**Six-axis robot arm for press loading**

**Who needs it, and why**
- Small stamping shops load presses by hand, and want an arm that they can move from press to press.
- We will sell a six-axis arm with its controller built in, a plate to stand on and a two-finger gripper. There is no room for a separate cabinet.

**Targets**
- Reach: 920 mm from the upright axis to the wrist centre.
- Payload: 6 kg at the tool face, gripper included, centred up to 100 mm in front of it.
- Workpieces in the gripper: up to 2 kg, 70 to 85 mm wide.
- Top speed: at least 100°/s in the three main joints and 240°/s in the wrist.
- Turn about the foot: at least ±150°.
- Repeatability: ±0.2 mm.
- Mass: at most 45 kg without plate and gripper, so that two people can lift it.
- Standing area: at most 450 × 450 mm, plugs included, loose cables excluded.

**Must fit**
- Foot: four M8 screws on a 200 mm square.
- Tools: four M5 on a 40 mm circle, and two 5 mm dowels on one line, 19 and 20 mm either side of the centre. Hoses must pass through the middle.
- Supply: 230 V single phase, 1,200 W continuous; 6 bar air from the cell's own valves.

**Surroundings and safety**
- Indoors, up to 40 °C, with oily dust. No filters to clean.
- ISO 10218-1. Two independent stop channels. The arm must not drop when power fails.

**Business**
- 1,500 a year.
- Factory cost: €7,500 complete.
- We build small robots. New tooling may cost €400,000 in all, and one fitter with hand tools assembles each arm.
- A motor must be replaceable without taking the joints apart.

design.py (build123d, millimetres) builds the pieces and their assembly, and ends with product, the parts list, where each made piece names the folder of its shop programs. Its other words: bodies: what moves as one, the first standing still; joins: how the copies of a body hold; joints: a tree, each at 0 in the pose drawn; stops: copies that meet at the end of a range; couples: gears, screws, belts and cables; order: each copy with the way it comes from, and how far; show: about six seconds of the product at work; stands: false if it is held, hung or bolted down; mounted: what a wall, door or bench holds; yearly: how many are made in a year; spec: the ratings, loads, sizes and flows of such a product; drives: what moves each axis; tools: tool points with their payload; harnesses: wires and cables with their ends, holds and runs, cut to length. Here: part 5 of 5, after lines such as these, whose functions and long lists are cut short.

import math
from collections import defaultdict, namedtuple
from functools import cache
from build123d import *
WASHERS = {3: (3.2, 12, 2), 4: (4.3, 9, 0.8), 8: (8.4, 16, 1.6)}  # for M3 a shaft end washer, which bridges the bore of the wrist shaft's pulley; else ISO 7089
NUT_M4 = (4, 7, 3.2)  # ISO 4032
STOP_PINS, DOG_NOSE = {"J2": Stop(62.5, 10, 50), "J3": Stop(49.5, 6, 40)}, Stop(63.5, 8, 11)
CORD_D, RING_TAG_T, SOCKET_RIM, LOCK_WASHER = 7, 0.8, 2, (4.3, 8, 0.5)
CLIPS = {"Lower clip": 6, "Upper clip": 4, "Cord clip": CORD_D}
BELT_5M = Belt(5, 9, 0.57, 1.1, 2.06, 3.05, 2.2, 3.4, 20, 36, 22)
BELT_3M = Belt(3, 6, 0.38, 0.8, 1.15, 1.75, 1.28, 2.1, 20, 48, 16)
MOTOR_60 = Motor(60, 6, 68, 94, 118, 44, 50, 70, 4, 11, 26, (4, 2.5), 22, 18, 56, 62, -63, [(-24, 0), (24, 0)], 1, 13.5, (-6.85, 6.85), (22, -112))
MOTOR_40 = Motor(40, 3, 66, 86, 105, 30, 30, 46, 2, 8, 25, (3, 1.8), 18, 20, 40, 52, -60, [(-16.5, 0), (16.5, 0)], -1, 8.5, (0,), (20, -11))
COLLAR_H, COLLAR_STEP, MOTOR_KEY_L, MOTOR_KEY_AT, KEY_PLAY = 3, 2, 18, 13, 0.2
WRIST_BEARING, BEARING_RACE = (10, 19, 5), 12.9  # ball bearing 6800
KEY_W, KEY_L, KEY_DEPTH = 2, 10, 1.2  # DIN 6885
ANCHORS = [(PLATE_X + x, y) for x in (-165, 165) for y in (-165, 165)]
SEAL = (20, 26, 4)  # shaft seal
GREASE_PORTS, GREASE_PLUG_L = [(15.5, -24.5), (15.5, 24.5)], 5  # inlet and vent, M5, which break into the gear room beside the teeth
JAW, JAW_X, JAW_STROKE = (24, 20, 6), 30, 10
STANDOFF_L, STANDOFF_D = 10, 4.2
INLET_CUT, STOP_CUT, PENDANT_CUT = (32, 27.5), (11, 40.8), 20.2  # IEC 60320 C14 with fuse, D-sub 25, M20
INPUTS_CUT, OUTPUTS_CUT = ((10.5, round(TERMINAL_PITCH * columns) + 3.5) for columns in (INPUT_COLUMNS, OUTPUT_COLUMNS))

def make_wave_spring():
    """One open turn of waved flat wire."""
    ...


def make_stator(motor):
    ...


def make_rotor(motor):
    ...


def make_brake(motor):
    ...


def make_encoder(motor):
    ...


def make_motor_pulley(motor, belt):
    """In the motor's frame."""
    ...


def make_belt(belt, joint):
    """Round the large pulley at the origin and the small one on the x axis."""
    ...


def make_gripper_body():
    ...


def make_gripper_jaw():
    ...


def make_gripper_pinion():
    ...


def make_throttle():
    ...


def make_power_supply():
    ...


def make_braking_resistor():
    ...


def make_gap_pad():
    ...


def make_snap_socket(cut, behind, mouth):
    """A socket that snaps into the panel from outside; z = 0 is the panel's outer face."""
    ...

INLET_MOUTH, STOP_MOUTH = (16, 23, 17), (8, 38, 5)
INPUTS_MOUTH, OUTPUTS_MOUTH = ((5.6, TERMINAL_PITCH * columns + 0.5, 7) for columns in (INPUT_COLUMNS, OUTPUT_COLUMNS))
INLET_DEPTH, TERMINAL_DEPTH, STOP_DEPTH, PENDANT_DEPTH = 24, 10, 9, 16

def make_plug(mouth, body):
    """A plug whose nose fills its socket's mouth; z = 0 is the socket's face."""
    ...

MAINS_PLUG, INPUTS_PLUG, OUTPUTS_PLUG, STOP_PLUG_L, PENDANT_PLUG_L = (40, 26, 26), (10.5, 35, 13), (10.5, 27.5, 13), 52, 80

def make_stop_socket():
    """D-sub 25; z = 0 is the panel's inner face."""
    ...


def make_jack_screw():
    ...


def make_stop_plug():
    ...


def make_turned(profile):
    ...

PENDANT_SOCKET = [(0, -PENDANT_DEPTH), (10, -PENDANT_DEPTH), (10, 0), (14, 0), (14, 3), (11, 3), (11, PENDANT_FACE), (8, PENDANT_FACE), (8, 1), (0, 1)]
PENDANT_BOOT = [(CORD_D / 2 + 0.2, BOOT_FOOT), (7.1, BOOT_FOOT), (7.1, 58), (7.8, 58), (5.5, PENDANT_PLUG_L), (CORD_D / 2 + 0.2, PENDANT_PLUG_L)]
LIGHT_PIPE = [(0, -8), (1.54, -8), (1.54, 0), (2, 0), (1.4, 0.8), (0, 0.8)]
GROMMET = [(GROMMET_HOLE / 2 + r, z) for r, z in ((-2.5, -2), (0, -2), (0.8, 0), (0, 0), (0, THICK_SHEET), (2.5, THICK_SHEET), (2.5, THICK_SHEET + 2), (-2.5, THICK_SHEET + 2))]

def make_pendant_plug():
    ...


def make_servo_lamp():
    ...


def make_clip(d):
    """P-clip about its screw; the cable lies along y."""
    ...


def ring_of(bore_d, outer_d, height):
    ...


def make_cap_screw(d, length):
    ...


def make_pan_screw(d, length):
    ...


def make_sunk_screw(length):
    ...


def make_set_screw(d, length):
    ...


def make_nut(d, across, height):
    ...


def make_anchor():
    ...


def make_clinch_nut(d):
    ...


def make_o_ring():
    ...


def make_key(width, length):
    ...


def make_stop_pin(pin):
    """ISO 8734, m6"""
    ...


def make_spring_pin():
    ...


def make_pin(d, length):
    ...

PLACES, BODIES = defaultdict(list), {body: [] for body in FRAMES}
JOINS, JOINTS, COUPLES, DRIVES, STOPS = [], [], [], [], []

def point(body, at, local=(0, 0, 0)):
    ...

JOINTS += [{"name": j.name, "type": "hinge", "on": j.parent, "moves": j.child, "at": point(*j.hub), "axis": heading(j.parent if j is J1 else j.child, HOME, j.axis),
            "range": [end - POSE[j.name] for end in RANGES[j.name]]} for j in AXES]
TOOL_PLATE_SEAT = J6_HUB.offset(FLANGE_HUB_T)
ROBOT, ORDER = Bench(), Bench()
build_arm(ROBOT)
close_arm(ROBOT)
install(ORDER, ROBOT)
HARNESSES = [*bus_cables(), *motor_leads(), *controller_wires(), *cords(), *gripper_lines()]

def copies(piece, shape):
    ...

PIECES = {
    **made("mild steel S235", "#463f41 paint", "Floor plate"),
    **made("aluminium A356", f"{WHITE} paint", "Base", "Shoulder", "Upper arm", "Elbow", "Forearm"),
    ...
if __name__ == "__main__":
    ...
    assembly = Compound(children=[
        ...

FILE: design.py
        *copies("Stator 300 W", make_stator(MOTOR_60)),  # Stator 300 W
        *copies("Rotor 300 W", make_rotor(MOTOR_60)),  # Rotor 300 W
        *copies("Brake 300 W", make_brake(MOTOR_60)),  # Brake 300 W
        *copies("Encoder 300 W", make_encoder(MOTOR_60)),  # Encoder 300 W
        *copies("Stator 200 W", make_stator(MOTOR_60)),  # Stator 200 W
        *copies("Rotor 200 W", make_rotor(MOTOR_60)),  # Rotor 200 W
        *copies("Brake 200 W", make_brake(MOTOR_60)),  # Brake 200 W
        *copies("Encoder 200 W", make_encoder(MOTOR_60)),  # Encoder 200 W
        *copies("Stator 50 W", make_stator(MOTOR_40)),  # Stator 50 W
        *copies("Rotor 50 W", make_rotor(MOTOR_40)),  # Rotor 50 W
        *copies("Brake 50 W", make_brake(MOTOR_40)),  # Brake 50 W
        *copies("Encoder 50 W", make_encoder(MOTOR_40)),  # Encoder 50 W
        *copies("Motor pulley 5M", make_motor_pulley(MOTOR_60, BELT_5M)),  # Motor pulley 5M
        *copies("Motor pulley 3M", make_motor_pulley(MOTOR_40, BELT_3M)),  # Motor pulley 3M
        *copies("J1 belt", make_belt(BELT_5M, "J1")),  # J1 belt
        *copies("J2 belt", make_belt(BELT_5M, "J2")),  # J2 belt
        *copies("J3 belt", make_belt(BELT_5M, "J3")),  # J3 belt
        *copies("J4 belt", make_belt(BELT_3M, "J4")),  # J4 belt
        *copies("J5 belt", make_belt(BELT_3M, "J5")),  # J5 belt
        *copies("J6 belt", make_belt(BELT_3M, "J6")),  # J6 belt
        *copies("Gripper body", make_gripper_body()),  # Gripper body
        *copies("Gripper jaw", make_gripper_jaw()),  # Gripper jaw
        *copies("Gripper far jaw", make_gripper_jaw()),  # Gripper far jaw
        *copies("Gripper pinion", make_gripper_pinion()),  # Gripper pinion
        *copies("Throttle", make_throttle()),  # Throttle
        *copies("Power supply", make_power_supply()),  # Power supply
        *copies("Braking resistor", make_braking_resistor()),  # Braking resistor
        *copies("Gap pad", make_gap_pad()),  # Gap pad
        *copies("Stop socket", make_stop_socket()),  # Stop socket
        *copies("Stop plug", make_stop_plug()),  # Stop plug
        *copies("Jack screw", make_jack_screw()),  # Jack screw
        *copies("Servo lamp", make_servo_lamp()),  # Servo lamp
        *copies("Mains socket", make_snap_socket(INLET_CUT, INLET_DEPTH, INLET_MOUTH)),  # Mains socket
        *copies("Mains plug", make_plug(INLET_MOUTH, MAINS_PLUG)),  # Mains plug
        *copies("Input socket", make_snap_socket(INPUTS_CUT, TERMINAL_DEPTH, INPUTS_MOUTH)),  # Input socket
        *copies("Input plug", make_plug(INPUTS_MOUTH, INPUTS_PLUG)),  # Input plug
        *copies("Output socket", make_snap_socket(OUTPUTS_CUT, TERMINAL_DEPTH, OUTPUTS_MOUTH)),  # Output socket
        *copies("Output plug", make_plug(OUTPUTS_MOUTH, OUTPUTS_PLUG)),  # Output plug
        *copies("Pendant socket", make_turned(PENDANT_SOCKET)),  # Pendant socket
        *copies("Pendant plug", make_pendant_plug()),  # Pendant plug
        *copies("Pendant boot", make_turned(PENDANT_BOOT)),  # Pendant boot
        *copies("Panel nut", make_nut(20, 24, 4)),  # Panel nut
        *copies("Light pipe", make_turned(LIGHT_PIPE)),  # Light pipe
        *copies("Grommet", make_turned(GROMMET)),  # Grommet
        *copies("Lower clip", make_clip(CLIPS["Lower clip"])),  # Lower clip
        *copies("Upper clip", make_clip(CLIPS["Upper clip"])),  # Upper clip
        *copies("Cord clip", make_clip(CLIPS["Cord clip"])),  # Cord clip
        *copies("Spring pin", make_spring_pin()),  # Spring pin
        *copies("Stop pin 10", make_stop_pin(STOP_PINS["J2"])),  # Stop pin 10
        *copies("Stop pin 6", make_stop_pin(STOP_PINS["J3"])),  # Stop pin 6
        *copies("Shaft seal", ring_of(*SEAL)),  # Shaft seal
        *copies("Bearing inner ring", ring_of(WRIST_BEARING[0], BEARING_RACE, WRIST_BEARING[2])),  # Bearing inner ring
        *copies("Bearing outer ring", ring_of(BEARING_RACE + 0.2, *WRIST_BEARING[1:])),  # Bearing outer ring
        *copies("Wave spring", make_wave_spring()),  # Wave spring
        *copies("O-ring", make_o_ring()),  # O-ring
        *copies("Key", make_key(KEY_W, KEY_L)),  # Key
        *copies("Motor key 4", make_key(4, MOTOR_KEY_L)),  # Motor key 4
        *copies("Motor key 3", make_key(3, MOTOR_KEY_L)),  # Motor key 3
        *copies("Anchor", make_anchor()),  # Anchor
        *copies("Dowel", make_pin(5, 10)),  # Dowel
        *copies("Stud", make_pin(4, 12)),  # Stud
        *copies("Earth stud", make_pin(4, 12)),  # Earth stud
        *copies("Lock washer", ring_of(*LOCK_WASHER)),  # Lock washer
        *copies("Standoff", ring_of(3, STANDOFF_D, STANDOFF_L)),  # Standoff
        *copies("Clinch nut M3", make_clinch_nut(3)),  # Clinch nut M3
        *copies("Clinch nut M4", make_clinch_nut(4)),  # Clinch nut M4
        *copies("Nut M4", make_nut(*NUT_M4)),  # Nut M4
        *copies("Large washer M3", ring_of(*WASHERS[3])),  # Large washer M3
        *copies("Washer M4", ring_of(*WASHERS[4])),  # Washer M4
        *copies("Washer M8", ring_of(*WASHERS[8])),  # Washer M8
        *copies("Set screw M4x6", make_set_screw(4, 6)),  # Set screw M4x6
        *copies("Set screw M4x4", make_set_screw(4, 4)),  # Set screw M4x4
        *copies("Grease plug", make_set_screw(5, GREASE_PLUG_L)),  # Grease plug
        *copies("Countersunk screw M4x12", make_sunk_screw(12)),  # Countersunk screw M4x12
        *copies("Earth screw", make_cap_screw(4, 10)),  # Earth screw
        *copies("Cap screw M3x8", make_cap_screw(3, 8)),  # Cap screw M3x8
        *copies("Cap screw M3x10", make_cap_screw(3, 10)),  # Cap screw M3x10
        *copies("Cap screw M3x12", make_cap_screw(3, 12)),  # Cap screw M3x12
        *copies("Cap screw M3x16", make_cap_screw(3, 16)),  # Cap screw M3x16
        *copies("Cap screw M3x25", make_cap_screw(3, 25)),  # Cap screw M3x25
        *copies("Cap screw M4x10", make_cap_screw(4, 10)),  # Cap screw M4x10
        *copies("Cap screw M4x12", make_cap_screw(4, 12)),  # Cap screw M4x12
        *copies("Cap screw M4x16", make_cap_screw(4, 16)),  # Cap screw M4x16
        *copies("Cap screw M4x20", make_cap_screw(4, 20)),  # Cap screw M4x20
        *copies("Cap screw M4x30", make_cap_screw(4, 30)),  # Cap screw M4x30
        *copies("Cap screw M5x16", make_cap_screw(5, 16)),  # Cap screw M5x16
        *copies("Cap screw M5x20", make_cap_screw(5, 20)),  # Cap screw M5x20
        *copies("Cap screw M5x40", make_cap_screw(5, 40)),  # Cap screw M5x40
        *copies("Cap screw M8x35", make_cap_screw(8, 35)),  # Cap screw M8x35
        *copies("Pan screw M2.5x6", make_pan_screw(2.5, 6)),  # Pan screw M2.5x6
        *copies("Pan screw M3x6", make_pan_screw(3, 6)),  # Pan screw M3x6
        *copies("Pan screw M3x8", make_pan_screw(3, 8)),  # Pan screw M3x8
        *copies("Pan screw M4x8", make_pan_screw(4, 8)),  # Pan screw M4x8
        *copies("Pan screw M4x10", make_pan_screw(4, 10)),  # Pan screw M4x10
    ])

product = {
    "name": "Six-axis arm with its controller in the base",
    "yearly": 1500,
    "pieces": PIECES,
    "bodies": BODIES,
    "joins": JOINS,
    "joints": JOINTS,
    "stops": STOPS,
    "couples": COUPLES,
    "drives": DRIVES,
    "tools": [{"on": "Tool flange-1", "at": point("flange", TOOL_PLATE_SEAT), "payload_kg": 6}],
    "harnesses": HARNESSES,
    "order": ORDER,
    "show": [
        {"move": {"J1": -75, "J2": -60, "J3": 55, "J5": -80, "J6": 90}, "seconds": 1.3},
        {"move": {"J2": -85, "J3": 55, "J5": -60}, "seconds": 0.6},
        {"move": {"grip": JAW_STROKE}, "seconds": 0.3},
        {"move": {"J2": -55, "J3": 70, "J5": -40}, "seconds": 0.7},
        {"move": {"J1": 40, "J2": -80, "J3": 80, "J4": 90, "J5": 42, "J6": -90}, "seconds": 1.5},
        {"move": {"grip": 0}, "seconds": 0.3},
        {"move": {"J1": 0, "J2": 0, "J3": 0, "J4": 0, "J5": 0, "J6": 0}, "seconds": 1.5}],
    "stands": False,
    "mounted": ["Floor plate-1", *(f"Anchor-{k}" for k in range(1, len(ANCHORS) + 1))],
    "spec": {"grams": 74000,
             "volts": 230, "watts": 1200, "loads": [{"on": "Tool flange-1", "newtons": 60}]},
}
